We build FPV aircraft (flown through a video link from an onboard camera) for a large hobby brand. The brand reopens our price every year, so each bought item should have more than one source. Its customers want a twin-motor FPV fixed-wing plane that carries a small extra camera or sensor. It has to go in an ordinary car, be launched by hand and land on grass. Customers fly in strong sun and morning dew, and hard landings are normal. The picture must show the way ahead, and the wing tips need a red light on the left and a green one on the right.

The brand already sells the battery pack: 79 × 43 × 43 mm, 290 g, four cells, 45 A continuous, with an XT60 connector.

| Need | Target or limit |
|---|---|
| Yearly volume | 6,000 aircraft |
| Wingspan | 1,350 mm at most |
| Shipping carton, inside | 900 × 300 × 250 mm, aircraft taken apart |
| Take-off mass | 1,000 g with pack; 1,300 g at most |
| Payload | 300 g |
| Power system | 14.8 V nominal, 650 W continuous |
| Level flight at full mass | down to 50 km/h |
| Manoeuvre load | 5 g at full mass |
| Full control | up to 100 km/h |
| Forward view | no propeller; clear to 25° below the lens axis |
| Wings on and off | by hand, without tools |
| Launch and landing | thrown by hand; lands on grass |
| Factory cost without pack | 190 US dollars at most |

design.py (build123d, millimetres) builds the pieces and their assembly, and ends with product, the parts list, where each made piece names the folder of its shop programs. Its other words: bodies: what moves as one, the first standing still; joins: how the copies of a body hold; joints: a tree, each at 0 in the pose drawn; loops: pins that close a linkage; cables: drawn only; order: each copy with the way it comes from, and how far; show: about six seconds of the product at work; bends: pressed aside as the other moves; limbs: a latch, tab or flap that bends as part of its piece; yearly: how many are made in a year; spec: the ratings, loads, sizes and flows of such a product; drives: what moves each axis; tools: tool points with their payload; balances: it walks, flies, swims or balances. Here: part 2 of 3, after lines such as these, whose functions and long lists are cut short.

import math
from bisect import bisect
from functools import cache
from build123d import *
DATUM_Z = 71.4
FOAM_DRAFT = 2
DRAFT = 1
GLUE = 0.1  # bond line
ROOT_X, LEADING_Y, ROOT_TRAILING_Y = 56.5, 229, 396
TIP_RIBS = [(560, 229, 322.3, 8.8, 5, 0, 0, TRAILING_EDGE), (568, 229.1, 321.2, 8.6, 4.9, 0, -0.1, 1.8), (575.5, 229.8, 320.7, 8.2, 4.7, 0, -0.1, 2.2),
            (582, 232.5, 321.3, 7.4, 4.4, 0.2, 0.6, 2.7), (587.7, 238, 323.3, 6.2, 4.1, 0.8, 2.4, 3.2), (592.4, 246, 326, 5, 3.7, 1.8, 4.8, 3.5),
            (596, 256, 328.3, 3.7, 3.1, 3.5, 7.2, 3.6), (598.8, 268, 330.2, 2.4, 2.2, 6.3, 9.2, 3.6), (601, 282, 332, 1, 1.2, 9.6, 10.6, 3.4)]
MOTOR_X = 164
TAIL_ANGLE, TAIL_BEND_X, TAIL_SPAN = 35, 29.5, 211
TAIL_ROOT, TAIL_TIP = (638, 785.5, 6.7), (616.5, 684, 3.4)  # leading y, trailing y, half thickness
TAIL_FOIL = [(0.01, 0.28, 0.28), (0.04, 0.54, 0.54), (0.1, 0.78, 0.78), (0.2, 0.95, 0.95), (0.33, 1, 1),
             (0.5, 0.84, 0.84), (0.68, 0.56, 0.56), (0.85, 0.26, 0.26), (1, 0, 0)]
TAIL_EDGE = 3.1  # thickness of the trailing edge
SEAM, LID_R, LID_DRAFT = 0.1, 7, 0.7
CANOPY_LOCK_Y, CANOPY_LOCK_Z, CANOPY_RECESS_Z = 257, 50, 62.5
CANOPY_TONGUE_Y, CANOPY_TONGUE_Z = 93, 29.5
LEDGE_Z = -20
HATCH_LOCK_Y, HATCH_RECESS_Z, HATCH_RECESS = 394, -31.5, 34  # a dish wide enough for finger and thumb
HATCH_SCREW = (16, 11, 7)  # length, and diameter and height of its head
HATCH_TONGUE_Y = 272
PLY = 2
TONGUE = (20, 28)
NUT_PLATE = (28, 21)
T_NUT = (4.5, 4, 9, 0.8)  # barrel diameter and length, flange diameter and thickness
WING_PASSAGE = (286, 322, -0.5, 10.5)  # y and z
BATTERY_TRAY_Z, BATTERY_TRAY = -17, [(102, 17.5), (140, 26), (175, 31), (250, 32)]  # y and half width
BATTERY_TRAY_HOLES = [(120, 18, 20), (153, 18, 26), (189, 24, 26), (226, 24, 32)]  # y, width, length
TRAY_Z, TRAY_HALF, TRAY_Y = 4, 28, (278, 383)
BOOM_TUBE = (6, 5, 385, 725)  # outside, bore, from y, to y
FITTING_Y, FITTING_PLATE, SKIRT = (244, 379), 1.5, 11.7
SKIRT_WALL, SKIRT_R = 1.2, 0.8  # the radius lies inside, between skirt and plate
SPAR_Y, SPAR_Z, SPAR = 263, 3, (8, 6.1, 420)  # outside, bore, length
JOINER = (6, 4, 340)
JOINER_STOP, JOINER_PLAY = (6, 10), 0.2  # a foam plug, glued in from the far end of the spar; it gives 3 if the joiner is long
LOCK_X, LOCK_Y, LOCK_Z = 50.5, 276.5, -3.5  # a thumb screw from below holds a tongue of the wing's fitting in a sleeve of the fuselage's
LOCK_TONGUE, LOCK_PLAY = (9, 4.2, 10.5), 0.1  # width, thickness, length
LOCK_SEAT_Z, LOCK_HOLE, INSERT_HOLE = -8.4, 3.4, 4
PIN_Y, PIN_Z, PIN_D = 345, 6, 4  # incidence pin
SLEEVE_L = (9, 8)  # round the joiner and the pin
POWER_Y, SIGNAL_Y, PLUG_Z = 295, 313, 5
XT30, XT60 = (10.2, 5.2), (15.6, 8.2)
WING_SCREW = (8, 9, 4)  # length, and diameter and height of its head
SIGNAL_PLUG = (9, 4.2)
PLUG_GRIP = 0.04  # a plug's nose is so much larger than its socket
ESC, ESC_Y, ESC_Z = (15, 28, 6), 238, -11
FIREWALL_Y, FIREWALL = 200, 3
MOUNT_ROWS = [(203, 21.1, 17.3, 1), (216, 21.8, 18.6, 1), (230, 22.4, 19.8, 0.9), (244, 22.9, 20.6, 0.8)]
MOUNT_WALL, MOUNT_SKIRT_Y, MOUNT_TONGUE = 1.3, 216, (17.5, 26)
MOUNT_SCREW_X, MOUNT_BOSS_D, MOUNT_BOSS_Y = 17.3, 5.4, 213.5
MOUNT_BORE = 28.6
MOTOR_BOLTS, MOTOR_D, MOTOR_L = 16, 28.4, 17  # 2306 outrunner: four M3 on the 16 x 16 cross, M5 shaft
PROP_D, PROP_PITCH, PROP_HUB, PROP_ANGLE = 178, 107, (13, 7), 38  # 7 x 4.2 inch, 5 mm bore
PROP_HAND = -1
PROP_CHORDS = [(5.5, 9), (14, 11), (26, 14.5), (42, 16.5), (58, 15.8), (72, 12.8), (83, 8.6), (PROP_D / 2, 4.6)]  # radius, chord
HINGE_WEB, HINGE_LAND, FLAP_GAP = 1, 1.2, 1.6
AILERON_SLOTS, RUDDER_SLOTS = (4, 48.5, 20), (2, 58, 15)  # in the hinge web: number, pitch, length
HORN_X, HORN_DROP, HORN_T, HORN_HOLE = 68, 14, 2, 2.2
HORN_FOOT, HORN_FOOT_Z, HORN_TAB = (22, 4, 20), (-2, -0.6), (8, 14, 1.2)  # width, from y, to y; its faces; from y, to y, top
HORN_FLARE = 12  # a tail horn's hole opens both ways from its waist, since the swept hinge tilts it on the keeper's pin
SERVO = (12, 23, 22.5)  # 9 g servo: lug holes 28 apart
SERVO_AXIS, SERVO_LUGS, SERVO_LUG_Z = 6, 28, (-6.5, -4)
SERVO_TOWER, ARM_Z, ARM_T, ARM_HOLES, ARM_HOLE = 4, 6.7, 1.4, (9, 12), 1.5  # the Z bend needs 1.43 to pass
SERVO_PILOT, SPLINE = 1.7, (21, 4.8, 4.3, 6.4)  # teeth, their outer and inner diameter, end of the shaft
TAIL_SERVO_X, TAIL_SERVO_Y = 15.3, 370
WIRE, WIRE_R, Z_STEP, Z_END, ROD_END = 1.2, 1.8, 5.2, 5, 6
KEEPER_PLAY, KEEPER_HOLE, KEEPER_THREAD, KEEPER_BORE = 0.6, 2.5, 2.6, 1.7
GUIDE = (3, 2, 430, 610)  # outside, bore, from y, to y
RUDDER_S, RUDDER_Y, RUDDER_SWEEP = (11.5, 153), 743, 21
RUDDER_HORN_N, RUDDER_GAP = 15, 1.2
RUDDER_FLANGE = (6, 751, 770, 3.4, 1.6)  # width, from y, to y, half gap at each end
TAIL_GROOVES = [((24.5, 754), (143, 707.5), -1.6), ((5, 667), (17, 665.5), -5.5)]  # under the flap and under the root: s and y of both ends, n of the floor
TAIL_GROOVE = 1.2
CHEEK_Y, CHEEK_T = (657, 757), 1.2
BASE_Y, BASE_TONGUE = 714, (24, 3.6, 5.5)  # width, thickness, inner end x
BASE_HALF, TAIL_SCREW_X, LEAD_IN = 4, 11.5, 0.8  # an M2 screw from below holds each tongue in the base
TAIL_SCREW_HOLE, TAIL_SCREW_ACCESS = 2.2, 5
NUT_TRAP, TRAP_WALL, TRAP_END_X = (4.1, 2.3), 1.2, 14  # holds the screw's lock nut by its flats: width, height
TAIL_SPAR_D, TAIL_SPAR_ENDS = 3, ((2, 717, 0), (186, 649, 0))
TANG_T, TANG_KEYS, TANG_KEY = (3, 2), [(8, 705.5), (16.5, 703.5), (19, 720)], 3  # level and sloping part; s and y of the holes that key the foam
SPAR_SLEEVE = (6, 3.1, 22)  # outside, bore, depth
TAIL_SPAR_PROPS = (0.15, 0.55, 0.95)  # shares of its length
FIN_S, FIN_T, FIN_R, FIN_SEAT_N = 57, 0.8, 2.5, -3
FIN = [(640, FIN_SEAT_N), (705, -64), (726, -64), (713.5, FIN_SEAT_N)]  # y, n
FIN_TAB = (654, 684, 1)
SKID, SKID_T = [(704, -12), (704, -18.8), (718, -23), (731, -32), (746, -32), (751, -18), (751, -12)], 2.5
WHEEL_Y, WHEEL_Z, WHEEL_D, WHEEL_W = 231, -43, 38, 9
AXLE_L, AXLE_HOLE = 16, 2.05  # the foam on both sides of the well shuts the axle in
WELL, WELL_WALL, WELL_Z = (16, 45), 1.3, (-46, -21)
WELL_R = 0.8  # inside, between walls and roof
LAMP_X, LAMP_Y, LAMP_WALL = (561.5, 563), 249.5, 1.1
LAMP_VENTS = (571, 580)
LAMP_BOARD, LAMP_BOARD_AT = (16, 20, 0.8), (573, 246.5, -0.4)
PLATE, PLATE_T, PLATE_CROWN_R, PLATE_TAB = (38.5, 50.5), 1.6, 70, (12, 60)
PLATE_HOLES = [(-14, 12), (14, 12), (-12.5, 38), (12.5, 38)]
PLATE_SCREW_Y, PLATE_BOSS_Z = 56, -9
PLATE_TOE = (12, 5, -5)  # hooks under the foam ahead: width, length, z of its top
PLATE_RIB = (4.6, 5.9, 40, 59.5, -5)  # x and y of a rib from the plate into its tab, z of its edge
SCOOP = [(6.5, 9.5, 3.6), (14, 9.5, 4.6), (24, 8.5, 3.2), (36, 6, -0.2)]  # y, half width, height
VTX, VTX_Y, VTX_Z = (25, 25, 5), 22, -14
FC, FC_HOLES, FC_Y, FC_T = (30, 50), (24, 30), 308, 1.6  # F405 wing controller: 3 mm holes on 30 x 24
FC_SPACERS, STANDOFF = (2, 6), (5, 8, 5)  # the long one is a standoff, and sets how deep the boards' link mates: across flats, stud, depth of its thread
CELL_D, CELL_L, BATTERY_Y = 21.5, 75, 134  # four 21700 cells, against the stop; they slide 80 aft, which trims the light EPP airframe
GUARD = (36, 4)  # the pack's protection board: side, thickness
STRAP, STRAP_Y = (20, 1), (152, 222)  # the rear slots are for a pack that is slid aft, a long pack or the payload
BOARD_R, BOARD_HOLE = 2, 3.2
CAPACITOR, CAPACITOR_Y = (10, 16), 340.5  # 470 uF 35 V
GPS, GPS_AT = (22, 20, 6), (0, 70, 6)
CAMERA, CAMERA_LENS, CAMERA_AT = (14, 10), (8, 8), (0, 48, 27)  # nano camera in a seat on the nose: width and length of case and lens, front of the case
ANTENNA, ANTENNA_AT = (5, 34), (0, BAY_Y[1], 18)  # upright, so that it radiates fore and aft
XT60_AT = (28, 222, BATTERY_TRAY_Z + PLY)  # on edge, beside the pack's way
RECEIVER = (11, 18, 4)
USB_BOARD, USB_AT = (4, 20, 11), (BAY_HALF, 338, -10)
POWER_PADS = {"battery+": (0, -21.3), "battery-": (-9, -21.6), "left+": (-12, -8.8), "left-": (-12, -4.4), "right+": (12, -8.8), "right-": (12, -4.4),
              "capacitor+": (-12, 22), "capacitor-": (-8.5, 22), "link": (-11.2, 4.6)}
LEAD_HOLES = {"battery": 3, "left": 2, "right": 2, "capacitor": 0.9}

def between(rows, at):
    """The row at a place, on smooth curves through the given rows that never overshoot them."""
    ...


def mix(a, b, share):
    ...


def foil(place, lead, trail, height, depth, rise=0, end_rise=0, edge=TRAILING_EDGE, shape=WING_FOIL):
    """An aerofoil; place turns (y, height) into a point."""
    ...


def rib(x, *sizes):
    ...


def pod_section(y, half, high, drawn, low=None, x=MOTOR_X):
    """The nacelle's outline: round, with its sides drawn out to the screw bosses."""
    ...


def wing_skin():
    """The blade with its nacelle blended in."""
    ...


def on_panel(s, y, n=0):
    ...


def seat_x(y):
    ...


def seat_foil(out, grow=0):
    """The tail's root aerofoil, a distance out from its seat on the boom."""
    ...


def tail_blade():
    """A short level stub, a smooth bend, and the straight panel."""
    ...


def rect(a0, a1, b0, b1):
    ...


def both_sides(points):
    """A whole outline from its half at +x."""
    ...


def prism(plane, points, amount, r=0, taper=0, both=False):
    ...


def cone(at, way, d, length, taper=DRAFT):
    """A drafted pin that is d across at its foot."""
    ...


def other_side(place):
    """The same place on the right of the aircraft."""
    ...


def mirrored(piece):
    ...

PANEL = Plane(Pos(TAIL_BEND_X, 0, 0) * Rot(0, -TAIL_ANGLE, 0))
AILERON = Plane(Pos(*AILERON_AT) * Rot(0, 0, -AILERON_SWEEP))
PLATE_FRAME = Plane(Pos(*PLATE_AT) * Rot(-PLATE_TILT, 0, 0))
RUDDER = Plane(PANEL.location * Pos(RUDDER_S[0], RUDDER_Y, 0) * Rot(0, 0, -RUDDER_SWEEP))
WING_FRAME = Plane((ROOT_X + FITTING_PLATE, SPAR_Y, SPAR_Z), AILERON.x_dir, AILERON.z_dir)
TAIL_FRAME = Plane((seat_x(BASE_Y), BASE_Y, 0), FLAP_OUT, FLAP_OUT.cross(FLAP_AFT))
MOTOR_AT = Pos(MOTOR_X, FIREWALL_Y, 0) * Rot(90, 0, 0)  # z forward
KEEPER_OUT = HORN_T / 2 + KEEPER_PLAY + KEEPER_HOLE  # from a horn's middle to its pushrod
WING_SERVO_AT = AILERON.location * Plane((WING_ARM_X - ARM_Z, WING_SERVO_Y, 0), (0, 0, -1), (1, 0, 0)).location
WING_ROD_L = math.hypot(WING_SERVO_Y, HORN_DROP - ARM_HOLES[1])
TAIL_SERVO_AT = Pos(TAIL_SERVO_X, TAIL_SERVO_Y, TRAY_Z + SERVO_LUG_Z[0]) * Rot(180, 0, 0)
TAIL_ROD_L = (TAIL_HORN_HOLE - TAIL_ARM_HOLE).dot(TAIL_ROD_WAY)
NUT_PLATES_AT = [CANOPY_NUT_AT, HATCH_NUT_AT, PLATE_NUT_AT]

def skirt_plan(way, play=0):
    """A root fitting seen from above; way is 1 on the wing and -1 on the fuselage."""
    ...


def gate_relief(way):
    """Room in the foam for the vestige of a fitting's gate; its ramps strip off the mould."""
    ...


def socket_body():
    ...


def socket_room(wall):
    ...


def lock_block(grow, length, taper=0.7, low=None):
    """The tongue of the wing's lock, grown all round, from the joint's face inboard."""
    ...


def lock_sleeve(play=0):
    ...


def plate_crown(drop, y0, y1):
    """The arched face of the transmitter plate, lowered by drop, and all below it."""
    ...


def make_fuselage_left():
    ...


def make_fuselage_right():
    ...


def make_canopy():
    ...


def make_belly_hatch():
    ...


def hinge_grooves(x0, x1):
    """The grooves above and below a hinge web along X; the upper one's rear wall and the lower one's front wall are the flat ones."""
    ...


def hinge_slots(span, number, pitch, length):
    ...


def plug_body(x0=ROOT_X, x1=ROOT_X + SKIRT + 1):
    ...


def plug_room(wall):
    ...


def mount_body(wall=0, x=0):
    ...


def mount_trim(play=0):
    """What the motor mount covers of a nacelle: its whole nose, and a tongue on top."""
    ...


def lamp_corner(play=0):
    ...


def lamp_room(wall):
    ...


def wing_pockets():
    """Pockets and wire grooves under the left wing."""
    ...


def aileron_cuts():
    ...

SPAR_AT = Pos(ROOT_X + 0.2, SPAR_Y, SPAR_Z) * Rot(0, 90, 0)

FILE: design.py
@cache
def wing_form():
    """The left wing in airframe coordinates, before its spar takes its room."""
    with BuildPart() as wing:
        add(wing_skin())
        add(skirt_plan(1, GLUE / 2).cut(plug_room(SKIRT_WALL + GLUE / 2)), mode=Mode.SUBTRACT)
        add(gate_relief(1), mode=Mode.SUBTRACT)
        with Locations((MOTOR_X, 0, 0)):
            add(mount_trim(GLUE / 2).cut(mount_body(MOUNT_WALL + GLUE / 2)), mode=Mode.SUBTRACT)
            for side in (-1, 1):  # room for the mount's bosses
                add(prism(Plane.XY, rect(side * (MOUNT_SCREW_X - 3.2), side * 24, FIREWALL_Y, MOUNT_BOSS_Y + 0.5), 20, both=True), mode=Mode.SUBTRACT)
        add(lamp_corner(GLUE / 2).cut(lamp_room(LAMP_WALL + GLUE / 2).split(Plane.XZ.offset(3 - LAMP_Y), Keep.BOTTOM)), mode=Mode.SUBTRACT)
        for cut in wing_pockets() + aileron_cuts():
            add(cut, mode=Mode.SUBTRACT)
    return wing.part


@cache
def make_wing_left():
    with BuildPart() as wing:
        with Locations(WING_FRAME.location.inverse()):
            add(wing_form())
            add(cone(SPAR_AT.position, (1, 0, 0), SPAR[0], SPAR[2], 0), mode=Mode.SUBTRACT)
    return wing.part


def make_wing_right():
    return mirrored(make_wing_left())


TAIL_SPAR_FROM, TAIL_SPAR_TO = (on_panel(*p) for p in TAIL_SPAR_ENDS)
TAIL_SPAR_WAY = (TAIL_SPAR_TO - TAIL_SPAR_FROM).normalized()
TAIL_SPAR_AT = Plane(TAIL_SPAR_FROM, z_dir=TAIL_SPAR_WAY).location
CHEEK_MIDDLE = Plane((seat_x(BASE_Y) + CHEEK_T / 2, BASE_Y, 0), z_dir=(1, seat_x(0) - seat_x(1), 0))
SLEEVE_MOUTH = Plane(TAIL_SPAR_FROM + TAIL_SPAR_WAY * SPAR_SLEEVE[2], z_dir=TAIL_SPAR_WAY)


def rudder_cuts():
    """Hinge grooves, end gaps, the seats of horn and fin, and the marks of the props that hold the spar in the mould."""
    s0, s1 = RUDDER_S[0] - HORN_T - RUDDER_GAP, RUDDER_S[1] + FLAP_GAP + 0.5
    slope = math.tan(math.radians(RUDDER_SWEEP))
    span = (RUDDER_S[1] - RUDDER_S[0]) * math.hypot(1, slope)
    strip = prism(PANEL, rect(s0, s1, 640, 800), 15, both=True)
    grooves = [(groove.moved(RUDDER.location) & strip).solid() for groove in hinge_grooves(-15, span + 15)]
    front = lambda s: (s, RUDDER_Y - (s - RUDDER_S[0]) * slope - 0.5)
    gaps = [prism(PANEL, [front(a), front(b), (b, 800), (a, 800)], 15, both=True) for a, b in ((s0, RUDDER_S[0]), (RUDDER_S[1], s1))]
    width, y0, y1, n0, n1 = RUDDER_FLANGE
    across = Plane(PANEL.location * Plane.YZ.location)
    seats = [prism(across.offset(RUDDER_S[0] - 1), [(y0, way * n0), (y1, way * n1), (y1, way * 9), (y0, way * 9)], width + 1) for way in (1, -1)]
    fin = [(FIN[0][0] - 0.2, -12), (FIN[0][0] - 0.2, FIN_SEAT_N), (FIN_TAB[0] - 0.2, FIN_SEAT_N), (FIN_TAB[0] - 0.2, FIN_TAB[2]),
           (FIN_TAB[1] + 0.2, FIN_TAB[2]), (FIN_TAB[1] + 0.2, FIN_SEAT_N), (FIN[-1][0] + 0.2, FIN_SEAT_N), (FIN[-1][0] + 2, -12)]
    props = [cone(on_panel(*mix(*TAIL_SPAR_ENDS, at)) - PANEL.z_dir * 0.5, -PANEL.z_dir, 1.8, 9, -FOAM_DRAFT) for at in TAIL_SPAR_PROPS]
    lines = [prism(PANEL.offset(floor), [(sa, ya - TAIL_GROOVE / 2), (sb, yb - TAIL_GROOVE / 2), (sb, yb + TAIL_GROOVE / 2), (sa, ya + TAIL_GROOVE / 2)], -4, 0, -FOAM_DRAFT)
             for (sa, ya), (sb, yb), floor in TAIL_GROOVES]
    return [*grooves, *gaps, *seats, *props, *lines, *(slot.moved(RUDDER.location) for slot in hinge_slots(span, *RUDDER_SLOTS)),
            prism(across.offset(FIN_S), fin, FIN_T / 2 + GLUE / 2, both=True)]


def cheek_block():
    y0, y1 = CHEEK_Y
    half = prism(Plane.XY, [(seat_x(y0), y0), (seat_x(y0) + CHEEK_T, y0), (seat_x(y1) + CHEEK_T, y1), (seat_x(y1), y1)], 15, 0, 0.6)
    return half.fuse(half.mirror(Plane.XY))


@cache
def root_tang():
    """The tail root's tang, which follows the panel's bend inside the foam and ends in a sleeve for the spar."""
    (level, slope), half, lean = (t / 2 for t in TANG_T), BASE_TONGUE[0] / 2 - 0.1, math.radians(TAIL_ANGLE)
    across, _, depth = SPAR_SLEEVE

    def corner(n):
        return TAIL_BEND_X + (math.copysign(level, n) * math.cos(lean) - n) / math.sin(lean), math.copysign(level, n)

    start, (top, bottom) = seat_x(BASE_Y + half), (on_panel(2 * depth, 0, n) for n in (slope, -slope))
    side = [(start, -level), corner(-slope), (bottom.X, bottom.Z), (top.X, top.Z), corner(slope), (start, level)]
    with BuildPart() as tang:
        add(prism(Plane.XZ.offset(-BASE_Y), side, half, both=True))
        add(cone(TAIL_SPAR_FROM, TAIL_SPAR_WAY, across, 2 * depth, 0))
        with Locations(TAIL_SPAR_FROM):
            Sphere(across / 2 - 0.05)
        split(bisect_by=SLEEVE_MOUTH, keep=Keep.BOTTOM)
        split(bisect_by=CHEEK_MIDDLE)
        for s, y in TANG_KEYS:
            add(cone(on_panel(s, y) + Vector(0, 0, 5), (0, 0, -1), TANG_KEY + 0.2, 10), mode=Mode.SUBTRACT)
    return tang.part


@cache
def tail_form():
    """The left tail panel in airframe coordinates, before spar and tang take their room."""
    y0, y1 = CHEEK_Y
    with BuildPart() as tail:
        add(tail_blade())
        add(cheek_block(), mode=Mode.SUBTRACT)
        add(prism(Plane.XY, [(seat_x(y0) - 3, y0), (seat_x(y0) + CHEEK_T / 2, y0), (seat_x(y1) + CHEEK_T / 2, y1), (seat_x(y1) - 3, y1)], 15, both=True), mode=Mode.SUBTRACT)
        for cut in rudder_cuts():
            add(cut, mode=Mode.SUBTRACT)
    return tail.part


@cache
def make_tail_left():
    with BuildPart() as tail:
        with Locations(TAIL_FRAME.location.inverse()):
            add(tail_form())
            add(root_tang(), mode=Mode.SUBTRACT)
            add(cone(TAIL_SPAR_FROM, TAIL_SPAR_WAY, TAIL_SPAR_D, (TAIL_SPAR_TO - TAIL_SPAR_FROM).length, 0), mode=Mode.SUBTRACT)
    return tail.part


def make_tail_right():
    return mirrored(make_tail_left())


# ---------------------------------------------------------------- mouldings

def lock_hole(across):
    return cone((LOCK_X, LOCK_Y, LOCK_SEAT_Z - 1), (0, 0, 1), across, 1.5 - LOCK_SEAT_Z, 0)


@cache
def root_socket_blank():
    """The fuselage's half of the wing joint."""
    back, half = ROOT_X - FITTING_PLATE, LOCK_TONGUE[0] / 2 + SKIRT_WALL + 0.5
    with BuildPart() as socket:
        add(socket_body())
        add(prism(Plane.YZ.offset(ROOT_X - SKIRT), rect(LOCK_Y - half, LOCK_Y + half, LOCK_SEAT_Z - 0.04, 0), SKIRT, 0, 0.6))  # seat of the thumb screw
        add(socket_room(SKIRT_WALL), mode=Mode.SUBTRACT)
        add(skirt_plan(-1), mode=Mode.INTERSECT)
        add(lock_sleeve())
        add(cone((back, SPAR_Y, SPAR_Z), (-1, 0, 0), 9.8, SLEEVE_L[0]))  # sleeve of the joiner
        add(cone((back, PIN_Y, PIN_Z), (-1, 0, 0), 7.5, SLEEVE_L[1]))  # sleeve of the incidence pin
        add(socket_holes(), mode=Mode.SUBTRACT)
    return socket.part


@cache
def make_root_socket_left():
    with BuildPart() as socket:
        add(root_socket_blank())
        add(lock_hole(LOCK_HOLE), mode=Mode.SUBTRACT)
    return socket.part

def socket_holes():
    face = Plane.YZ.offset(ROOT_X + 0.01)
    return [lock_block(LOCK_PLAY, SKIRT), lock_block(LOCK_PLAY + 0.4, 0.6, 45),
            cone((ROOT_X, SPAR_Y, SPAR_Z), (-1, 0, 0), JOINER[0] + 0.45, FITTING_PLATE + SLEEVE_L[0], 0.7),
            cone((ROOT_X, PIN_Y, PIN_Z), (-1, 0, 0), PIN_D + 0.3, FITTING_PLATE + SLEEVE_L[1], 0.7),
            *(prism(face, rect(y - (w + play) / 2, y + (w + play) / 2, PLUG_Z - (h + play) / 2, PLUG_Z + (h + play) / 2), -FITTING_PLATE - 0.5)
              for y, (w, h), play in ((POWER_Y, XT30, 2.5), (SIGNAL_Y, SIGNAL_PLUG, GLUE)))]


def make_root_socket_right():
    return mirrored(make_root_socket_left())


@cache
def root_plug_blank():
    """The wing's half of the joint."""
    with BuildPart() as plug:
        add(plug_body())
        add(plug_room(SKIRT_WALL), mode=Mode.SUBTRACT)
        add(skirt_plan(1), mode=Mode.INTERSECT)
        add(cone((ROOT_X, PIN_Y, PIN_Z), (-1, 0, 0), PIN_D, 8, 0.7))  # incidence pin
        chamfer(plug.edges().sort_by(Axis.X)[0], 0.6)
        add(lock_block(0, LOCK_TONGUE[2]))
        chamfer(plug.faces().sort_by(Axis.X)[0].edges(), LEAD_IN)
        with BuildSketch(Plane.YZ.offset(ROOT_X)):
            with Locations((SPAR_Y, SPAR_Z)):
                Circle(SPAR[0] / 2 + 0.05)
            with Locations((POWER_Y, PLUG_Z)):
                Rectangle(XT30[0] + GLUE, XT30[1] + GLUE)
            with Locations((SIGNAL_Y, PLUG_Z)):
                RectangleRounded(12, 7, 1)
        extrude(amount=FITTING_PLATE, mode=Mode.SUBTRACT)
    return plug.part


@cache
def make_root_plug_left():
    with BuildPart() as plug:
        add(root_plug_blank())
        add(lock_hole(INSERT_HOLE), mode=Mode.SUBTRACT)  # seat of an M3 heat-set insert
    return plug.part


def make_root_plug_right():
    return mirrored(make_root_plug_left())


@cache
def make_motor_mount():
    front = MOUNT_ROWS[0][0]
    with BuildPart() as mount:
        add(mount_body())
        add(mount_body(MOUNT_WALL).split(Plane.XZ.offset(-front - 2), Keep.BOTTOM), mode=Mode.SUBTRACT)
        add(mount_trim(), mode=Mode.INTERSECT)
        inner = MOUNT_SCREW_X - MOUNT_BOSS_D / 2
        boss = prism(Plane.XZ.offset(-front - 1), rect(inner, 26, -MOUNT_BOSS_D / 2, MOUNT_BOSS_D / 2), front + 1 - MOUNT_BOSS_Y, 2.4, DRAFT)
        add([side & mount_body(MOUNT_WALL / 3) for side in (boss, boss.mirror(Plane.YZ))])  # screw bosses, joined to the wall
        add(cone((0, front, 0), (0, 1, 0), MOUNT_BORE, 2, 0), mode=Mode.SUBTRACT)
        for side in (-1, 1):  # pilot holes for 2.2 tapping screws
            add(cone((side * MOUNT_SCREW_X, front, 0), (0, 1, 0), 1.8, 8.5, 0.5), mode=Mode.SUBTRACT)
    return mount.part


def motor_bolts():
    return PolarLocations(MOTOR_BOLTS / 2, 4, 45).local_locations


@cache
def make_firewall():
    (back, half, high, drawn) = MOUNT_ROWS[0]
    with BuildPart() as wall:
        add(Solid.make_loft([pod_section(FIREWALL_Y, half - 0.2, high - 0.2, drawn, x=0), pod_section(back, half, high, drawn, x=0)]))
        with BuildSketch(Plane.XZ.offset(-back)):  # spigot that centres it in the mount
            Circle(MOUNT_BORE / 2 - 0.1)
            Circle(MOUNT_BORE / 2 - 1.3, mode=Mode.SUBTRACT)
        extrude(amount=-1.5)
        with BuildSketch(Plane.XZ.offset(-FIREWALL_Y)):
            Circle(3.75)
            with Locations(*motor_bolts()):
                Circle(1.6)
            with Locations((-MOUNT_SCREW_X, 0), (MOUNT_SCREW_X, 0)):
                Circle(1.2)
            with Locations((0, -11.2)):  # phase wires
                SlotOverall(8, 3.4)
        extrude(amount=-FIREWALL, mode=Mode.SUBTRACT)
    return wall.part


@cache
def make_lamp_cover_left():
    with BuildPart() as cover:
        add(Solid.make_loft([rib(*r) for r in TIP_RIBS]))
        add(lamp_corner(), mode=Mode.INTERSECT)
        add(lamp_room(LAMP_WALL), mode=Mode.SUBTRACT)
        for x in LAMP_VENTS:
            add(lamp_vent(x), mode=Mode.SUBTRACT)
    return cover.part


def lamp_vent(x):
    lead = between(TIP_RIBS, x)[1]
    return prism(Plane.XY, [(x - 0.9, lead - 3), (x + 0.9, lead - 3), (x + 0.7, lead + 2.6), (x - 0.7, lead + 2.6)], 8, both=True)


def make_lamp_cover_right():
    return mirrored(make_lamp_cover_left())


def scoop(wall=0):
    """The air scoop on the transmitter plate."""
    sections = []
    for y, half, high in SCOOP:
        a, b = half - wall, high - wall
        arch = Edge.make_three_point_arc((-a, y, -2.5), (0, y, b), (a, y, -2.5))
        sections.append(Wire([arch, Edge.make_line((a, y, -2.5), (-a, y, -2.5))]))
    return Solid.make_loft(sections)


def plate_openings():
    with BuildSketch(Plane.XY.offset(8)) as openings:
        Polygon(*both_sides([(9.5, 4.5), (6.5, 12.5)]), align=None)
        fillet(openings.vertices(), 1)
        with Locations(*PLATE_HOLES):
            Circle(1.25)
        with Locations((0, 41.5)):  # antenna socket
            Circle(4)
        with Locations((-12.4, PLATE[1]), (12.4, PLATE[1])):
            SlotOverall(18, 5.5, rotation=90)
        with Locations((0, PLATE[1] - 1.7)):
            SlotOverall(9.6, 2.6)
    return openings.sketch


@cache
def make_transmitter_plate():
    width, length = PLATE
    with BuildPart() as plate:
        add(plate_crown(0, 0, PLATE_TAB[1]))
        add(plate_crown(PLATE_T, -1, PLATE_TAB[1] + 1), mode=Mode.SUBTRACT)
        add(prism(Plane.XY.offset(-6), both_sides([(width / 2, 0), (width / 2, length), (PLATE_TAB[0] / 2, length), (PLATE_TAB[0] / 2, PLATE_TAB[1])]), 8), mode=Mode.INTERSECT)
        add(scoop().cut(plate_crown(PLATE_T / 2, 0, length)))
        add(scoop(PLATE_T).split(Plane.XZ.offset(-SCOOP[2][0] - 3)), mode=Mode.SUBTRACT)
        add(cone((0, PLATE_SCREW_Y, -1), (0, 0, -1), 6.8, -1 - PLATE_BOSS_Z))  # boss that bears on the nut plate
        add(cone((0, PLATE_SCREW_Y, 0.1), (0, 0, -1), 3.6, 0.1 - PLATE_BOSS_Z), mode=Mode.SUBTRACT)
        toe, reach, top = PLATE_TOE
        add(prism(Plane.XY.offset(-1), rect(-toe / 2, toe / 2, 0.1, 0.1 + PLATE_T), top + 1 - PLATE_T, 0, DRAFT))
        add(prism(Plane.XY.offset(top), rect(-toe / 2 + 0.3, toe / 2 - 0.3, -reach, 1), -PLATE_T))
        x0, x1, y0, y1, edge = PLATE_RIB
        add([prism(Plane.XY.offset(-1), rect(*sorted((side * x0, side * x1)), y0, y1), edge + 1, 0, DRAFT) for side in (1, -1)])
        extrude(plate_openings(), amount=-14, mode=Mode.SUBTRACT)
    return plate.part


def tail_screw_hole(side):
    return cone((side * TAIL_SCREW_X, BASE_Y, -5), (0, 0, 1), TAIL_SCREW_HOLE, 15, 0)


@cache
def tail_root_blank():
    """A cheek with a tongue for the tail base on one side, and the panel's tang on the other."""
    width, thick, inner = BASE_TONGUE
    with BuildPart() as root:
        add(Solid.make_loft([seat_foil(-0.5, 0.4), seat_foil(CHEEK_T + 0.5, 0.15)], ruled=True))
        add(cheek_block(), mode=Mode.INTERSECT)
        tongue = prism(Plane.YZ.offset(inner), rect(BASE_Y - width / 2 + 0.1, BASE_Y + width / 2 - 0.1, -thick / 2 + 0.1, thick / 2 - 0.1), TAIL_BEND_X - inner, 0, -0.7)
        add(tongue.split(CHEEK_MIDDLE, Keep.BOTTOM))
        chamfer(root.faces().sort_by(Axis.X)[0].edges(), LEAD_IN)
        add(root_tang())
    return root.part


@cache
def make_tail_root_left():
    with BuildPart() as root:
        add(tail_root_blank())
        add(tail_screw_hole(1), mode=Mode.SUBTRACT)
        add(cone(TAIL_SPAR_FROM, TAIL_SPAR_WAY, *SPAR_SLEEVE[1:], 0), mode=Mode.SUBTRACT)
    return root.part


def make_tail_root_right():
    return mirrored(make_tail_root_left())


BASE_END_X = seat_x(BASE_Y + BASE_TONGUE[0] / 2 + 2) - 0.2
TAIL_SCREW_Z = BASE_HALF - TAIL_SCREW_X * math.tan(math.radians(DRAFT))


def base_sockets():
    """The left tongue's socket with its flared mouth, and the trap of its nut, which narrows to a stop."""
    (width, thick, inner), (flats, high) = BASE_TONGUE, NUT_TRAP

    def outline(grow):
        return rect(BASE_Y - width / 2 - 0.03 - grow, BASE_Y + width / 2 + 0.03 + grow, -thick / 2 + 0.05 - grow, thick / 2 - 0.05 + grow)

    def trap(x, half):
        lean = (x - TAIL_SCREW_X) * math.tan(math.radians(0.6))
        return Wire.make_polygon([(x, y, z) for y, z in rect(BASE_Y - half - lean, BASE_Y + half + lean, TAIL_SCREW_Z - lean, TAIL_SCREW_Z + high + lean)])

    shoulder, neck = TAIL_SCREW_X - flats / 2 * math.tan(math.radians(30)), flats / 4
    return [prism(Plane.YZ.offset(inner - 0.5), outline(0), 15, 0, -0.7), prism(Plane.YZ.offset(BASE_END_X - LEAD_IN), outline(0.05), 1, 0, -45),
            Solid.make_loft([trap(inner - 2, neck), trap(shoulder - neck * math.tan(math.radians(30)), neck), trap(shoulder, flats / 2), trap(TRAP_END_X, flats / 2)], ruled=True)]


def base_bore():
    front = BASE_Y - BASE_TONGUE[0] / 2 - 2
    return cone((0, front - 1, 0), (0, 1, 0), BOOM_TUBE[0] + 0.45, BOOM_TUBE[3] - front + 1, 0.5)


@cache
def tail_base_blank():
    """Ties both tail roots to the boom tube."""
    half, trap = BASE_TONGUE[0] / 2 + 2, NUT_TRAP[0] / 2 + TRAP_WALL + 0.2
    with BuildPart() as base:
        add(prism(Plane.YZ, rect(BASE_Y - half, BASE_Y + half, -BASE_HALF, BASE_HALF), BASE_END_X, 1, DRAFT))
        add(prism(Plane.YZ, rect(BASE_Y - trap, BASE_Y + trap, 0, BASE_HALF + NUT_TRAP[1] + TRAP_WALL), TRAP_END_X, 1, DRAFT))
        mirror(about=Plane.YZ)
        add(cone((0, BASE_Y - half, 0), (0, 1, 0), 9.2, BOOM_TUBE[3] + 2 - BASE_Y + half, 0))
        for room in base_sockets():
            add([room, room.mirror(Plane.YZ)], mode=Mode.SUBTRACT)
        add(base_bore(), mode=Mode.SUBTRACT)
    return base.part


def make_tail_base():
    with BuildPart() as base:
        add(tail_base_blank())
        add([tail_screw_hole(side) for side in (1, -1)], mode=Mode.SUBTRACT)
    return base.part


RUDDER_HORN_AT = PANEL.location * Pos(RUDDER_S[0], 0, 0)


@cache
def make_rudder_horn_left():
    """Caps the flap's inner end; x runs along the panel."""
    width, y0, y1, n0, n1 = RUDDER_FLANGE
    hole_y, trail = RUDDER_Y + 1, mix(TAIL_ROOT, TAIL_TIP, RUDDER_S[0] / TAIL_SPAN)[1] - 0.5
    with BuildPart() as horn:
        with BuildSketch(Plane.YZ):
            Polygon((y0 - 2.5, -n0 - 1.3), (y1, -n1 - 1.4), (trail, -TAIL_EDGE / 2), (trail, TAIL_EDGE / 2), (y1, n1 + 1.4), (y0 + 5, n0 + 3), (hole_y + 3, RUDDER_HORN_N + 0.8),
                    (hole_y - 2.9, RUDDER_HORN_N - 1), (y0 - 1.5, n0 + 1), align=None)
            with Locations((hole_y, RUDDER_HORN_N)):
                Circle(3.2)
        extrude(amount=HORN_T, dir=(-1, 0, 0))
        for way in (1, -1):
            add(cone((-HORN_T / 2, hole_y, RUDDER_HORN_N), (way, 0, 0), HORN_HOLE, HORN_T / 2, -HORN_FLARE), mode=Mode.SUBTRACT)
            add(prism(Plane.YZ, [(y0, way * n0), (y1, way * n1), (y1, way * (n1 + 1.3)), (y0, way * (n0 + 1.3))], width, 0, 0.7))
    return horn.part


def make_rudder_horn_right():
    return mirrored(make_rudder_horn_left())


AILERON_HORN_AT = AILERON.location * Pos(HORN_X, 0, 0)


@cache
def make_aileron_horn():
    (foot, toe, heel), (sole, seat), (a, b, top) = HORN_FOOT, HORN_FOOT_Z, HORN_TAB
    with BuildPart() as horn:
        with BuildSketch(Plane.YZ):
            Polygon((toe, seat), (a, seat), (a, top), (b, top), (b, seat), (heel, seat), (heel, sole), (2.4, -HORN_DROP - 2.1), (-2.9, -HORN_DROP + 1.3), (toe, sole - 1), align=None)
            with Locations((0, -HORN_DROP)):
                Circle(3.2)
                Circle(HORN_HOLE / 2, mode=Mode.SUBTRACT)
        extrude(amount=HORN_T / 2, dir=(1, 0, 0))
        add(prism(Plane.YZ, rect(toe, heel, sole, seat), foot / 2, 0, 0.6))
        mirror(about=Plane.YZ)
    return horn.part


@cache
def make_fin():
    """Flat, with y and n of the tail panel as its x and y."""
    with BuildPart() as fin:
        with BuildSketch() as outline:
            Polygon(*FIN, align=None)
            fillet(outline.vertices().group_by(Axis.Y)[0], FIN_R)
            Polygon(*rect(FIN_TAB[0], FIN_TAB[1], FIN_SEAT_N, FIN_TAB[2]), align=None)
        extrude(amount=FIN_T, dir=(0, 0, 1))
    return fin.part


@cache
def make_skid():
    with BuildPart() as skid:
        with BuildSketch(Plane.YZ) as outline:
            Polygon(*SKID, align=None)
            fillet(outline.vertices().filter_by(lambda v: v.Y < -20), 4)
        extrude(amount=SKID_T / 2, dir=(1, 0, 0), taper=2)
        mirror(about=Plane.YZ)
    return skid.part


WHEEL_HUB = WELL[0] - 2 * WELL_WALL - 0.8


@cache
def make_wheel():
    rim, half = WHEEL_D / 2, WHEEL_W / 2
    with BuildPart() as wheel:
        with BuildSketch(Plane.XZ):
            with BuildLine():
                Polyline((rim - 1.8, half), (rim - 2.6, half), (rim - 2.8, 0.8), (2.9, 0.8), (2.7, WHEEL_HUB / 2), (1.2, WHEEL_HUB / 2), (1.1, 0))
                ThreePointArc((rim, 0), (rim - 0.5, half * 0.56), (rim - 1.8, half))
                Line((1.1, 0), (rim, 0))
            make_face()
            mirror(about=Plane.XZ)
        revolve(axis=Axis.Z)
    return wheel.part


def well_body(wall=0):
    """The well's outside, or with its wall taken off, its inside."""
    (width, length), (mouth, roof) = WELL, WELL_Z
    with BuildPart() as body:
        add(prism(Plane.XY.offset(mouth), rect(wall - width / 2, width / 2 - wall, WHEEL_Y - length / 2 + wall, WHEEL_Y + length / 2 - wall), roof - mouth - wall, 3 + WELL_WALL - wall, DRAFT))
        fillet(body.faces().sort_by(Axis.Z)[-1].edges(), WELL_R + WELL_WALL - wall)
    return body.part


def well_shell():
    with BuildPart() as well:
        add(well_body())
        add(well_body(WELL_WALL), mode=Mode.SUBTRACT)
    return well.part


def make_wheel_well():
    with BuildPart() as well:
        add(well_shell())
        add(cone((-WELL[0], WHEEL_Y, WHEEL_Z), (1, 0, 0), AXLE_HOLE, 2 * WELL[0], 0), mode=Mode.SUBTRACT)
    return well.part


# ---------------------------------------------------------------- plywood, wire and boards

def fc_holes():
    return [(x, y) for x in (-FC_HOLES[0] / 2, FC_HOLES[0] / 2) for y in (-FC_HOLES[1] / 2, FC_HOLES[1] / 2)]


SERVO_MIDDLE = SERVO[1] / 2 - SERVO_AXIS
SERVO_SCREWS = [(side * TAIL_SERVO_X, TAIL_SERVO_Y - SERVO_MIDDLE + end * SERVO_LUGS / 2) for side in (1, -1) for end in (-1, 1)]


@cache
def make_controller_tray():
    y0, y1 = TRAY_Y
    with BuildPart() as tray:
        with BuildSketch():
            Polygon(*both_sides([(14, y0), (TRAY_HALF, y0 + 1), (TRAY_HALF, WING_PASSAGE[0]), (19, WING_PASSAGE[0]), (19, WING_PASSAGE[1]),
                                 (TRAY_HALF, WING_PASSAGE[1]), (TRAY_HALF, y1)]), align=None)
            with Locations(*((side * TAIL_SERVO_X, TAIL_SERVO_Y - SERVO_MIDDLE) for side in (1, -1))):
                Rectangle(SERVO[0] + 0.5, SERVO[1] + 0.5, mode=Mode.SUBTRACT)
            with Locations((0, TAIL_SERVO_Y - SERVO_MIDDLE)):  # leads
                Rectangle(8, 17, mode=Mode.SUBTRACT)
            with Locations((0, FC_Y)):  # cooling air to the power board
                RectangleRounded(14, 36, 4, mode=Mode.SUBTRACT)
            with Locations(*SERVO_SCREWS):
                Circle(SERVO_PILOT / 2, mode=Mode.SUBTRACT)
            with Locations(*((x, FC_Y + y) for x, y in fc_holes())):
                Circle(T_NUT[0] / 2 + GLUE / 2, mode=Mode.SUBTRACT)
        extrude(amount=PLY, dir=(0, 0, 1))
    return tray.part


STRAP_X = CELL_D + STRAP[1] / 2


@cache
def make_battery_tray():
    with BuildPart() as tray:
        with BuildSketch():
            Polygon(*both_sides([(x, y) for y, x in BATTERY_TRAY]), align=None)
            with Locations(*((side * STRAP_X, y) for side in (1, -1) for y in STRAP_Y)):
                RectangleRounded(2.4, STRAP[0] + 2, 1, mode=Mode.SUBTRACT)
            for y, width, length in BATTERY_TRAY_HOLES:
                with Locations((0, y)):
                    RectangleRounded(width, length, 4, mode=Mode.SUBTRACT)
        extrude(amount=PLY, dir=(0, 0, 1))
    return tray.part


@cache
def make_nut_plate():
    with BuildPart() as plate:
        with BuildSketch():
            RectangleRounded(*NUT_PLATE, 1)
            Circle(T_NUT[0] / 2 + GLUE / 2, mode=Mode.SUBTRACT)
        extrude(amount=PLY)
    return plate.part


@cache
def make_tongue():
    with BuildPart() as tongue:
        with BuildSketch():
            RectangleRounded(*TONGUE, 4)
        extrude(amount=PLY)
    return tongue.part


def pushrod(length):
    """A Z bend about the origin, and a straight run along y to a little past the keeper."""
    with BuildPart() as rod:
        with BuildLine() as path:
            FilletPolyline((0, -Z_END, -Z_STEP / 2), (0, 0, -Z_STEP / 2), (0, 0, Z_STEP / 2), (0, length + ROD_END, Z_STEP / 2), radius=WIRE_R)
        with BuildSketch(Plane(path.line @ 0, z_dir=path.line % 0)):
            Circle(WIRE / 2)
        sweep(path=path.line)
    return rod.part


def make_aileron_rod():
    return pushrod(WING_ROD_L)


def make_tail_rod():
    return pushrod(TAIL_ROD_L)


def board(width, length, thickness, holes=()):
    """holes: (place, diameter)."""
    with BuildPart() as bare:
        with BuildSketch():
            RectangleRounded(width, length, BOARD_R)
            for at, diameter in holes:
                with Locations(at):
                    Circle(diameter / 2, mode=Mode.SUBTRACT)
        extrude(amount=thickness)
    return bare.part


def make_lamp_board():
    return board(*LAMP_BOARD)


def make_power_board():
    leads = [(POWER_PADS[name + pole], diameter) for name, diameter in LEAD_HOLES.items() for pole in "+-"]
    return board(*FC, FC_T, [(at, BOARD_HOLE) for at in fc_holes()] + leads)


def make_controller_board():
    return board(*FC, FC_T, [(at, BOARD_HOLE) for at in fc_holes()])


# ---------------------------------------------------------------- bought parts

UP = (Align.CENTER, Align.CENTER, Align.MIN)
DOWN = (Align.CENTER, Align.CENTER, Align.MAX)


def tube(outside, bore, length):
    with BuildPart() as part:
        with BuildSketch():
            Circle(outside / 2)
            Circle(bore / 2, mode=Mode.SUBTRACT)
        extrude(amount=length)
    return part.part


def make_wing_spar():
    return tube(*SPAR)


def make_wing_joiner():
    with BuildPart() as joiner:
        add(tube(*JOINER))
        chamfer(joiner.edges().filter_by(GeomType.CIRCLE).group_by(SortBy.RADIUS)[-1], 0.5)
    return joiner.part


def make_joiner_stop():
    with BuildPart() as plug:
        Cylinder(JOINER_STOP[0] / 2, JOINER_STOP[1], align=UP)
    return plug.part


def make_boom_tube():
    return tube(*BOOM_TUBE[:2], BOOM_TUBE[3] - BOOM_TUBE[2])


def make_tail_spar():
    with BuildPart() as spar:
        Cylinder(TAIL_SPAR_D / 2, (TAIL_SPAR_TO - TAIL_SPAR_FROM).length, align=UP)
    return spar.part


def make_rod_guide():
    return tube(*GUIDE[:2], GUIDE[3] - GUIDE[2])


def make_motor_base():
    with BuildPart() as base:
        with BuildSketch():
            Circle(7)
            with PolarLocations(MOTOR_BOLTS / 4 + 1, 4, 45):
                SlotOverall(MOTOR_BOLTS / 2 + 5, 6)
        extrude(amount=3.5)
        Cylinder(5.25, 13, align=UP)
        Cylinder(4.5, 13, align=UP, mode=Mode.SUBTRACT)
        with Locations(*motor_bolts()):
            Cylinder(1.5, 3.5, align=UP, mode=Mode.SUBTRACT)
    return base.part


def make_motor_stator():
    """Twelve wound teeth, 23 across and 6 high."""
    with BuildPart() as stator:
        with BuildSketch(Plane.XY.offset(6)):
            Circle(11.5)
            Circle(10.6, mode=Mode.SUBTRACT)
            with PolarLocations(11, 12, 15):
                Rectangle(2, 1.2, mode=Mode.SUBTRACT)
            Circle(6.6)
            Circle(5.25, mode=Mode.SUBTRACT)
        extrude(amount=6)
        with BuildSketch(Plane.XY.offset(4.6)):
            with PolarLocations(8.55, 12):
                RectangleRounded(4.5, 3.2, 0.6)
        extrude(amount=8.8)
    return stator.part


def make_motor_bearing():
    with BuildPart() as bearing:
        add(tube(9, 4.04, 4))
    return bearing.part


def make_motor_bell():
    """Can with fourteen magnets, spoked face, shaft, and the screw that keeps it in."""
    r = MOTOR_D / 2
    with BuildPart() as bell:
        with BuildSketch(Plane.XZ):
            Polygon((0, -0.6), (3, -0.6), (3, 0.9), (2, 0.9), (2, 13.1), (2.8, 13.1), (2.8, 14.6), (r - 1.4, 14), (r - 1, 12.6), (r - 1, 4.4), (r, 4.4),
                    (r, 14.4), (r - 1.4, 15.8), (6, MOTOR_L - 0.4), (6, MOTOR_L), (2.5, MOTOR_L), (2.5, MOTOR_L + 13.2), (2, MOTOR_L + 13.7), (0, MOTOR_L + 13.7), align=None)
        revolve(axis=Axis.Z)
        with BuildSketch(Plane.XY.offset(13.5)):
            Circle(r - 2)
            Circle(6.3, mode=Mode.SUBTRACT)
            with PolarLocations(r / 2, 6):
                Rectangle(r, 2, mode=Mode.SUBTRACT)
        extrude(amount=4, mode=Mode.SUBTRACT)
        with BuildSketch(Plane.XY.offset(5.5)):
            with PolarLocations(12.6, 14):
                Rectangle(1.6, 4.2)
        extrude(amount=7)
    return bell.part


@cache
def make_propeller_left():
    """z points forward; the blades lie along y."""
    sections = []
    for radius, chord in PROP_CHORDS:
        twist = min(math.atan(PROP_PITCH / (math.tau * radius)), math.radians(33))
        along, across = Vector(PROP_HAND * math.cos(twist), 0, math.sin(twist)), Vector(-PROP_HAND * math.sin(twist), 0, math.cos(twist))
        centre, thick = Vector(0, radius, PROP_HUB[1] / 2), 0.35 + 7 / (radius + 1)
        sections.append(foil(lambda c, t: centre - along * c + across * t, -0.45 * chord, 0.55 * chord, 1.4 * thick, 0.6 * thick, shape=TAIL_FOIL, edge=0.4))
    blade = Solid.make_loft(sections)
    with BuildPart() as propeller:
        Cylinder(PROP_HUB[0] / 2, PROP_HUB[1], align=UP)
        with PolarLocations(0, 2):
            add(blade)
        Cylinder(2.525, PROP_HUB[1], align=UP, mode=Mode.SUBTRACT)
    return propeller.part


def make_propeller_right():
    return mirrored(make_propeller_left())


def make_servo_case():
    """z is the output axis, z = 0 the top of the case; the case reaches out along y."""
    width, length, height = SERVO
    with BuildPart() as case:
        with Locations((0, SERVO_MIDDLE)):
            Box(width, length, height, align=DOWN)
        with BuildSketch(Plane.XY.offset(SERVO_LUG_Z[0])):
            with Locations((0, SERVO_MIDDLE)):
                Rectangle(width, SERVO_LUGS + 4)
                with GridLocations(0, SERVO_LUGS, 1, 2):
                    Circle(1.15, mode=Mode.SUBTRACT)
        extrude(amount=SERVO_LUG_Z[1] - SERVO_LUG_Z[0])
        with BuildSketch():
            Circle(5.8)
            with Locations((0, 6)):
                Circle(2.7)
        extrude(amount=SERVO_TOWER)
        with Locations((0, 0, -3)):
            Cylinder(2.35, 8, align=UP, mode=Mode.SUBTRACT)
    return case.part


def spline(play=0):
    teeth, outer, inner, end = SPLINE
    corners = [Vector(0, (inner if k % 2 else outer) / 2 + play).rotate(Axis.Z, k * 180 / teeth) for k in range(2 * teeth)]
    return prism(Plane.XY.offset(SERVO_TOWER + 0.1), corners, end - SERVO_TOWER - 0.1)


@cache
def make_servo_shaft():
    with BuildPart() as shaft:
        with Locations((0, 0, -2.9)):
            Cylinder(2.3, SERVO_TOWER + 3, align=UP)
        add(spline())
        with Locations((0, 0, SPLINE[3])):
            Hole(1, 6)
    return shaft.part


@cache
def make_servo_arm():
    """It points along y."""
    with BuildPart() as arm:
        with Locations((0, 0, SERVO_TOWER + 0.1)):
            Cylinder(3.3, ARM_Z - SERVO_TOWER, align=UP)
        with BuildSketch(Plane.XY.offset(ARM_Z - ARM_T / 2)):
            Circle(3.3)
            Polygon(*both_sides([(3.3, 0), (2, ARM_HOLES[1])]), align=None)
            with Locations((0, ARM_HOLES[1])):
                Circle(2)
            with Locations(*((0, r) for r in ARM_HOLES)):
                Circle(ARM_HOLE / 2, mode=Mode.SUBTRACT)
        extrude(amount=ARM_T)
        add(spline(0.01), mode=Mode.SUBTRACT)
        Hole(1.1)
    return arm.part


def make_keeper():
    """Pushrod keeper: its pin passes the horn at the origin, and its screw grips the rod in the cross hole along y."""
    shoulder = HORN_T / 2 + KEEPER_PLAY
    with BuildPart() as keeper:
        with BuildSketch(Plane.XZ):
            Polygon((0, -shoulder - KEEPER_THREAD), (1, -shoulder - KEEPER_THREAD), (1, shoulder), (2.3, shoulder), (2.3, shoulder + 4.6), (1, shoulder + 4.6),
                    (1, shoulder + 5.2), (1.8, shoulder + 5.2), (1.8, shoulder + 6.6), (0, shoulder + 6.6), align=None)
        revolve(axis=Axis.Z)
        add(cone((0, -3, KEEPER_OUT + (KEEPER_BORE - WIRE) / 2), (0, 1, 0), KEEPER_BORE, 6, 0), mode=Mode.SUBTRACT)
        add(cone((0, 0, KEEPER_OUT + WIRE / 2), (0, 0, 1), 2, 1, 0))  # the screw's tip
        with BuildSketch(Plane.XY.offset(shoulder + 6.6)):
            RegularPolygon(0.75, 6, major_radius=False)
        extrude(amount=-1, mode=Mode.SUBTRACT)
    return keeper.part


def nut(thread, flats, height, collar=0):
    with BuildPart() as part:
        with BuildSketch():
            RegularPolygon(flats / 2, 6, major_radius=False)
        extrude(amount=height)
        if collar:
            with Locations((0, 0, height)):
                Cone(flats / 2 - 0.25, flats / 2 - 0.8, collar, align=UP)
        Cylinder(thread / 2, height + collar, align=UP, mode=Mode.SUBTRACT)
    return part.part


def screw(thread, length, head, height, edge, recess=None):
    with BuildPart() as part:
        Cylinder(head / 2, height, align=UP)
        fillet(part.edges().sort_by(Axis.Z)[-1], edge)
        Cylinder(thread / 2, length, align=DOWN)
        chamfer(part.edges().sort_by(Axis.Z)[0], 0.12 * thread)
        if recess:
            with BuildSketch(Plane.XY.offset(height)):
                if recess == "cross":
                    Rectangle(0.55 * head, 0.13 * head)
                    Rectangle(0.13 * head, 0.55 * head)
                else:
                    RegularPolygon(recess / 2, 6, major_radius=False)
            extrude(amount=-0.55 * height, mode=Mode.SUBTRACT)
    return part.part


def thumb_screw(length, head, height):
    """M3, with a fluted head and a cross recess."""
    with BuildPart() as part:
        add(screw(3, length, head, height, 0.6))
        with BuildSketch():
            with PolarLocations(head / 2 + 0.3, 12):
                Circle(0.8)
        extrude(amount=height, mode=Mode.SUBTRACT)
        with BuildSketch(Plane.XY.offset(height)):
            Rectangle(4.5, 1)
            Rectangle(1, 4.5)
        extrude(amount=-2, mode=Mode.SUBTRACT)
    return part.part


def make_propeller_nut():
    return nut(5, 8, 4.7, 1.5)


def make_lock_nut():
    return nut(2, 4, 1.6, 0.6)


def make_motor_screw():
    return screw(3, 6, 5.5, 3, 0.3, 2.5)


def make_firewall_screw():
    return screw(2.2, 9.5, 4.2, 1.8, 0.7, "cross")

def make_servo_screw():
    return screw(2.2, 6.5, 4.2, 1.8, 0.7, "cross")


def make_arm_screw():
    return screw(2, 5, 4, 1.6, 0.8, "cross")


def make_tail_screw():
    return screw(2, 12, 4, 1.6, 0.8, "cross")


def make_plate_screw():
    return screw(3, 12, 5.7, 1.65, 1.3, 2)


def make_board_screw():
    return screw(3, 6, 5.6, 2.4, 1.1, "cross")


def make_wing_screw():
    return thumb_screw(*WING_SCREW)


def make_hatch_screw():
    return thumb_screw(*HATCH_SCREW)


def make_wing_insert():
    with BuildPart() as insert:
        Cylinder(2, 4, align=DOWN)
        Cylinder(1.5, 4, align=DOWN, mode=Mode.SUBTRACT)
    return insert.part


def make_blind_nut():
    """Its barrel passes the plywood, whose near face is z = 0; the flange lies on the far face."""
    barrel, length, flange, thick = T_NUT
    with BuildPart() as blind:
        with BuildSketch(Plane.XZ):
            Polygon((1.5, 0), (barrel / 2, 0), (barrel / 2, PLY), (flange / 2, PLY), (flange / 2, PLY + thick), (barrel / 2, PLY + thick), (barrel / 2, length), (1.5, length), align=None)
        revolve(axis=Axis.Z)
    return blind.part


def make_short_spacer():
    return tube(6, 3.2, FC_SPACERS[0])


def make_long_spacer():
    flats, stud, depth = STANDOFF
    with BuildPart() as standoff:
        with BuildSketch():
            RegularPolygon(flats / 2, 6, major_radius=False)
        extrude(amount=FC_SPACERS[1])
        Cylinder(1.5, stud, align=DOWN)
        chamfer(standoff.edges().sort_by(Axis.Z)[0], 0.35)
        with Locations((0, 0, FC_SPACERS[1])):
            Hole(1.5, depth)
    return standoff.part


def make_axle():
    with BuildPart() as axle:
        Cylinder(1, AXLE_L, align=UP)
        chamfer(axle.edges().filter_by(GeomType.CIRCLE), 0.2)
    return axle.part


def unit(width, length, height, edge=0.8):
    with BuildPart() as part:
        with BuildSketch():
            RectangleRounded(width, length, edge)
        extrude(amount=height)
    return part.part


def make_speed_controller():
    with BuildPart() as esc:
        Box(*ESC, align=UP)
        fillet(esc.edges().filter_by(Axis.Y), 1.5)
    return esc.part


def make_battery():
    with BuildPart() as pack:
        with BuildSketch(Plane.XZ):
            with Locations((0, CELL_D)):
                RectangleRounded(2 * CELL_D, 2 * CELL_D, CELL_D / 2)
        extrude(amount=CELL_L / 2, both=True)
        fillet(pack.faces().filter_by(Axis.Y).edges(), 1.5)
        with BuildSketch(Plane.XZ.offset(-CELL_L / 2)):
            with Locations((0, CELL_D)):
                RectangleRounded(GUARD[0], GUARD[0], 8)
        extrude(amount=-GUARD[1])
    return pack.part


def make_strap():
    width, thick = STRAP
    with BuildPart() as strap:
        with BuildSketch(Plane.XZ):
            for half, low, mode in ((CELL_D + thick, -PLY - thick, Mode.ADD), (CELL_D, -PLY, Mode.SUBTRACT)):
                with BuildLine():
                    r = half - CELL_D / 2
                    FilletPolyline((-half, low), (-half, CELL_D + half), (half, CELL_D + half), (half, low), radius=r)
                    Line((half, low), (-half, low))
                make_face(mode=mode)
        extrude(amount=width / 2, both=True)
    return strap.part


def make_gps():
    with BuildPart() as gps:
        add(unit(GPS[0], GPS[1], 2))
        with Locations((0, 0, 2)):
            Box(18, 18, GPS[2] - 2, align=UP)  # patch antenna
    return gps.part


def make_camera():
    width, length = CAMERA
    with BuildPart() as case:
        Box(width, length, width, align=(Align.CENTER, Align.MIN, Align.CENTER))
        fillet(case.edges().filter_by(Axis.Y), 1.5)
    return case.part


def make_camera_lens():
    across, length = CAMERA_LENS
    with BuildPart() as barrel:
        with BuildSketch():
            with BuildLine():
                Polyline((across / 2 - 1, 0.6 - length), (across / 2 - 0.6, -length), (across / 2, 0.4 - length), (across / 2, 3 - length), (across / 2 - 0.5, 3.5 - length),
                         (across / 2 - 0.5, 0), (0, 0), (0, -length))
                TangentArc((0, -length), (across / 2 - 1, 0.6 - length), tangent=(1, 0))
            make_face()
        revolve(axis=Axis.Y)
    return barrel.part


def make_transmitter():
    with BuildPart() as vtx:
        add(unit(VTX[0], VTX[1], 1.6, 2))
        with Locations((0, 0, 1.6)):
            Box(18, 20, VTX[2] - 1.6, align=UP)  # shield can
    return vtx.part


def make_antenna():
    with BuildPart() as antenna:
        Cylinder(ANTENNA[0] / 2, ANTENNA[1], align=UP)
    return antenna.part


def make_receiver():
    return unit(*RECEIVER)


def make_usb_board():
    with BuildPart() as usb:
        Box(1.2, *USB_BOARD[1:], align=(Align.MAX, Align.CENTER, Align.CENTER))
        with Locations((-1.2, -4.5, -2)):  # USB-C socket, facing the hatch
            Box(USB_BOARD[0] - 1.2, 9, 7, align=(Align.MAX, Align.CENTER, Align.CENTER))
        add(cone((-1.2, 5.5, 0), (-1, 0, 0), 8, USB_BOARD[0] - 1.2, 0))  # buzzer
    return usb.part


def make_capacitor():
    with BuildPart() as capacitor:
        Cylinder(CAPACITOR[0] / 2, CAPACITOR[1], align=UP)
        fillet(capacitor.edges().filter_by(GeomType.CIRCLE), 0.6)
    return capacitor.part


def connector(width, height, length, nose, male):
    """One half of a keyed plug along z: the halves meet at z = 0, where the male one's nose enters the other."""
    with BuildPart() as half:
        with BuildSketch() as outline:
            Rectangle(width, height)
            chamfer(outline.vertices().group_by(Axis.X)[0], height / 4)
        extrude(amount=-length if male else length)
        with BuildSketch() as key:
            Rectangle(width - 1.4 + male * PLUG_GRIP, height - 1.4 + male * PLUG_GRIP)
            chamfer(key.vertices().group_by(Axis.X)[0], height / 5)
        extrude(amount=nose, mode=Mode.ADD if male else Mode.SUBTRACT)
    return half.part


def make_wing_power_plug():
    return connector(*XT30, 13, 5, False)


def make_wing_power_socket():
    return connector(*XT30, 8, 5, True)


def make_signal_socket():
    return connector(*SIGNAL_PLUG, 8, 4, False)


def make_signal_plug():
    return connector(*SIGNAL_PLUG, 3, 4, True)


def make_main_plug():
    return connector(*XT60, 16, 7, False)


def make_battery_plug():
    return connector(*XT60, 9, 7, True)


# ---------------------------------------------------------------- assembly

AIR = Pos(0, 0, DATUM_Z)
FLIP = Rot(0, 180, 0)
PROP_AT = MOTOR_AT * Pos(0, 0, MOTOR_L) * Rot(0, 0, -PROP_ANGLE)
POWER_BOARD_AT = Pos(0, FC_Y, TRAY_Z - FC_SPACERS[0]) * FLIP
CONTROLLER_AT = POWER_BOARD_AT * Pos(0, 0, FC_T + FC_SPACERS[1])
ARMS_AT = [WING_SERVO_AT * Rot(0, 0, -90), TAIL_SERVO_AT * Rot(0, 0, 90)]
KEEPER_NUT_AT = Pos(0, 0, -HORN_T / 2 - KEEPER_PLAY) * FLIP
POWER_PLUG_AT = Plane((ROOT_X - 4.5, POWER_Y, PLUG_Z), (0, 1, 0), (1, 0, 0)).location
SIGNAL_PLUG_AT = Plane((ROOT_X, SIGNAL_Y, PLUG_Z), (0, 1, 0), (-1, 0, 0)).location
XT60_PLACE = Pos(*XT60_AT) * Pos(0, 0, XT60[0] / 2) * Rot(-90, 0, -90)
BATTERY_AT = Pos(0, BATTERY_Y, BATTERY_TRAY_Z + PLY)
VTX_AT = PLATE_FRAME.location * Pos(0, VTX_Y, VTX_Z)
FIN_LEFT_AT = Plane(on_panel(FIN_S - FIN_T / 2, 0), (0, 1, 0), PANEL.x_dir).location
FIN_RIGHT_AT = other_side(PANEL.location) * Plane((-FIN_S - FIN_T / 2, 0, 0), (0, 1, 0), (1, 0, 0)).location
AFT, OUTBOARD = Rot(-90, 0, 0), Rot(0, 90, 0)


def pair(piece, *places):
    """Copies on the left, then the same on the right."""
    return [AIR * place * piece for place in (*places, *map(other_side, places))]


if __name__ == "__main__":
    blind_nut = make_blind_nut()
    hatch_screw, tongue = make_hatch_screw(), make_tongue()
    fin = make_fin()
    board_places = [POWER_BOARD_AT * Pos(x, y) for x, y in fc_holes()]
    assembly = Compound(children=[
        AIR * make_fuselage_left(),  # Fuselage left-1
        AIR * make_fuselage_right(),  # Fuselage right-1
        AIR * make_canopy(),  # Canopy-1
        AIR * make_belly_hatch(),  # Belly hatch-1
        AIR * WING_FRAME.location * make_wing_left(),  # Wing left-1
        AIR * other_side(WING_FRAME.location) * make_wing_right(),  # Wing right-1
        AIR * TAIL_FRAME.location * make_tail_left(),  # Tail left-1
        AIR * other_side(TAIL_FRAME.location) * make_tail_right(),  # Tail right-1
        AIR * make_root_socket_left(),  # Fuselage fitting left-1
        AIR * make_root_socket_right(),  # Fuselage fitting right-1
        AIR * make_root_plug_left(),  # Wing fitting left-1
        AIR * make_root_plug_right(),  # Wing fitting right-1
        *pair(make_motor_mount(), Pos(MOTOR_X, 0, 0)),  # Motor mount
        *pair(make_firewall(), Pos(MOTOR_X, 0, 0)),  # Firewall
        AIR * make_lamp_cover_left(),  # Light cover left-1
        AIR * make_lamp_cover_right(),  # Light cover right-1
        AIR * PLATE_FRAME.location * make_transmitter_plate(),  # Transmitter plate-1
        AIR * make_tail_root_left(),  # Tail root left-1
        AIR * make_tail_root_right(),  # Tail root right-1
        AIR * make_tail_base(),  # Tail base-1
        *pair(make_tail_screw(), Pos(TAIL_SCREW_X, BASE_Y, -TAIL_SCREW_Z) * FLIP),  # Tail screw
        *pair(make_lock_nut(), Pos(TAIL_SCREW_X, BASE_Y, TAIL_SCREW_Z)),  # Tail nut
        AIR * RUDDER_HORN_AT * make_rudder_horn_left(),  # Tail horn left-1
        AIR * other_side(RUDDER_HORN_AT) * make_rudder_horn_right(),  # Tail horn right-1
        *pair(make_aileron_horn(), AILERON_HORN_AT),  # Aileron horn
        *[AIR * place * fin for place in (FIN_LEFT_AT, FIN_RIGHT_AT)],  # Fin
        AIR * make_skid(),  # Skid-1
        AIR * Pos(0, WHEEL_Y, WHEEL_Z) * OUTBOARD * make_wheel(),  # Wheel-1
        AIR * make_wheel_well(),  # Wheel well-1
        AIR * Pos(-AXLE_L / 2, WHEEL_Y, WHEEL_Z) * OUTBOARD * make_axle(),  # Axle-1
        AIR * Pos(0, 0, TRAY_Z) * make_controller_tray(),  # Controller tray-1
        AIR * Pos(0, 0, BATTERY_TRAY_Z) * make_battery_tray(),  # Battery tray-1
        *[AIR * place * make_nut_plate() for place in NUT_PLATES_AT],  # Nut plate
        *[AIR * place * blind_nut for place in (*NUT_PLATES_AT, *(Pos(x, FC_Y + y, TRAY_Z) for x, y in fc_holes()))],  # Blind nut
        AIR * Pos(0, CANOPY_TONGUE_Y, CANOPY_TONGUE_Z) * tongue,  # Tongue-1
        AIR * Pos(0, HATCH_TONGUE_Y, LEDGE_Z - SEAM) * tongue,  # Tongue-2
        AIR * Pos(0, CANOPY_LOCK_Y, CANOPY_RECESS_Z) * hatch_screw,  # Hatch screw-1
        AIR * Pos(0, HATCH_LOCK_Y, HATCH_RECESS_Z) * FLIP * hatch_screw,  # Hatch screw-2
        AIR * PLATE_FRAME.location * Pos(0, PLATE_SCREW_Y, 0) * make_plate_screw(),  # Plate screw-1
        *pair(make_wing_spar(), SPAR_AT),  # Wing spar
        AIR * Pos(-JOINER[2] / 2, SPAR_Y, SPAR_Z) * OUTBOARD * make_wing_joiner(),  # Wing joiner-1
        *pair(make_joiner_stop(), Pos(JOINER[2] / 2 + JOINER_PLAY, SPAR_Y, SPAR_Z) * OUTBOARD),  # Joiner stop
        *pair(make_joiner_stop(), SPAR_AT * Pos(0, 0, SPAR[2] - JOINER_STOP[1])),  # Spar plug
        *pair(make_wing_insert(), Pos(LOCK_X, LOCK_Y, LOCK_Z + 2)),  # Wing insert
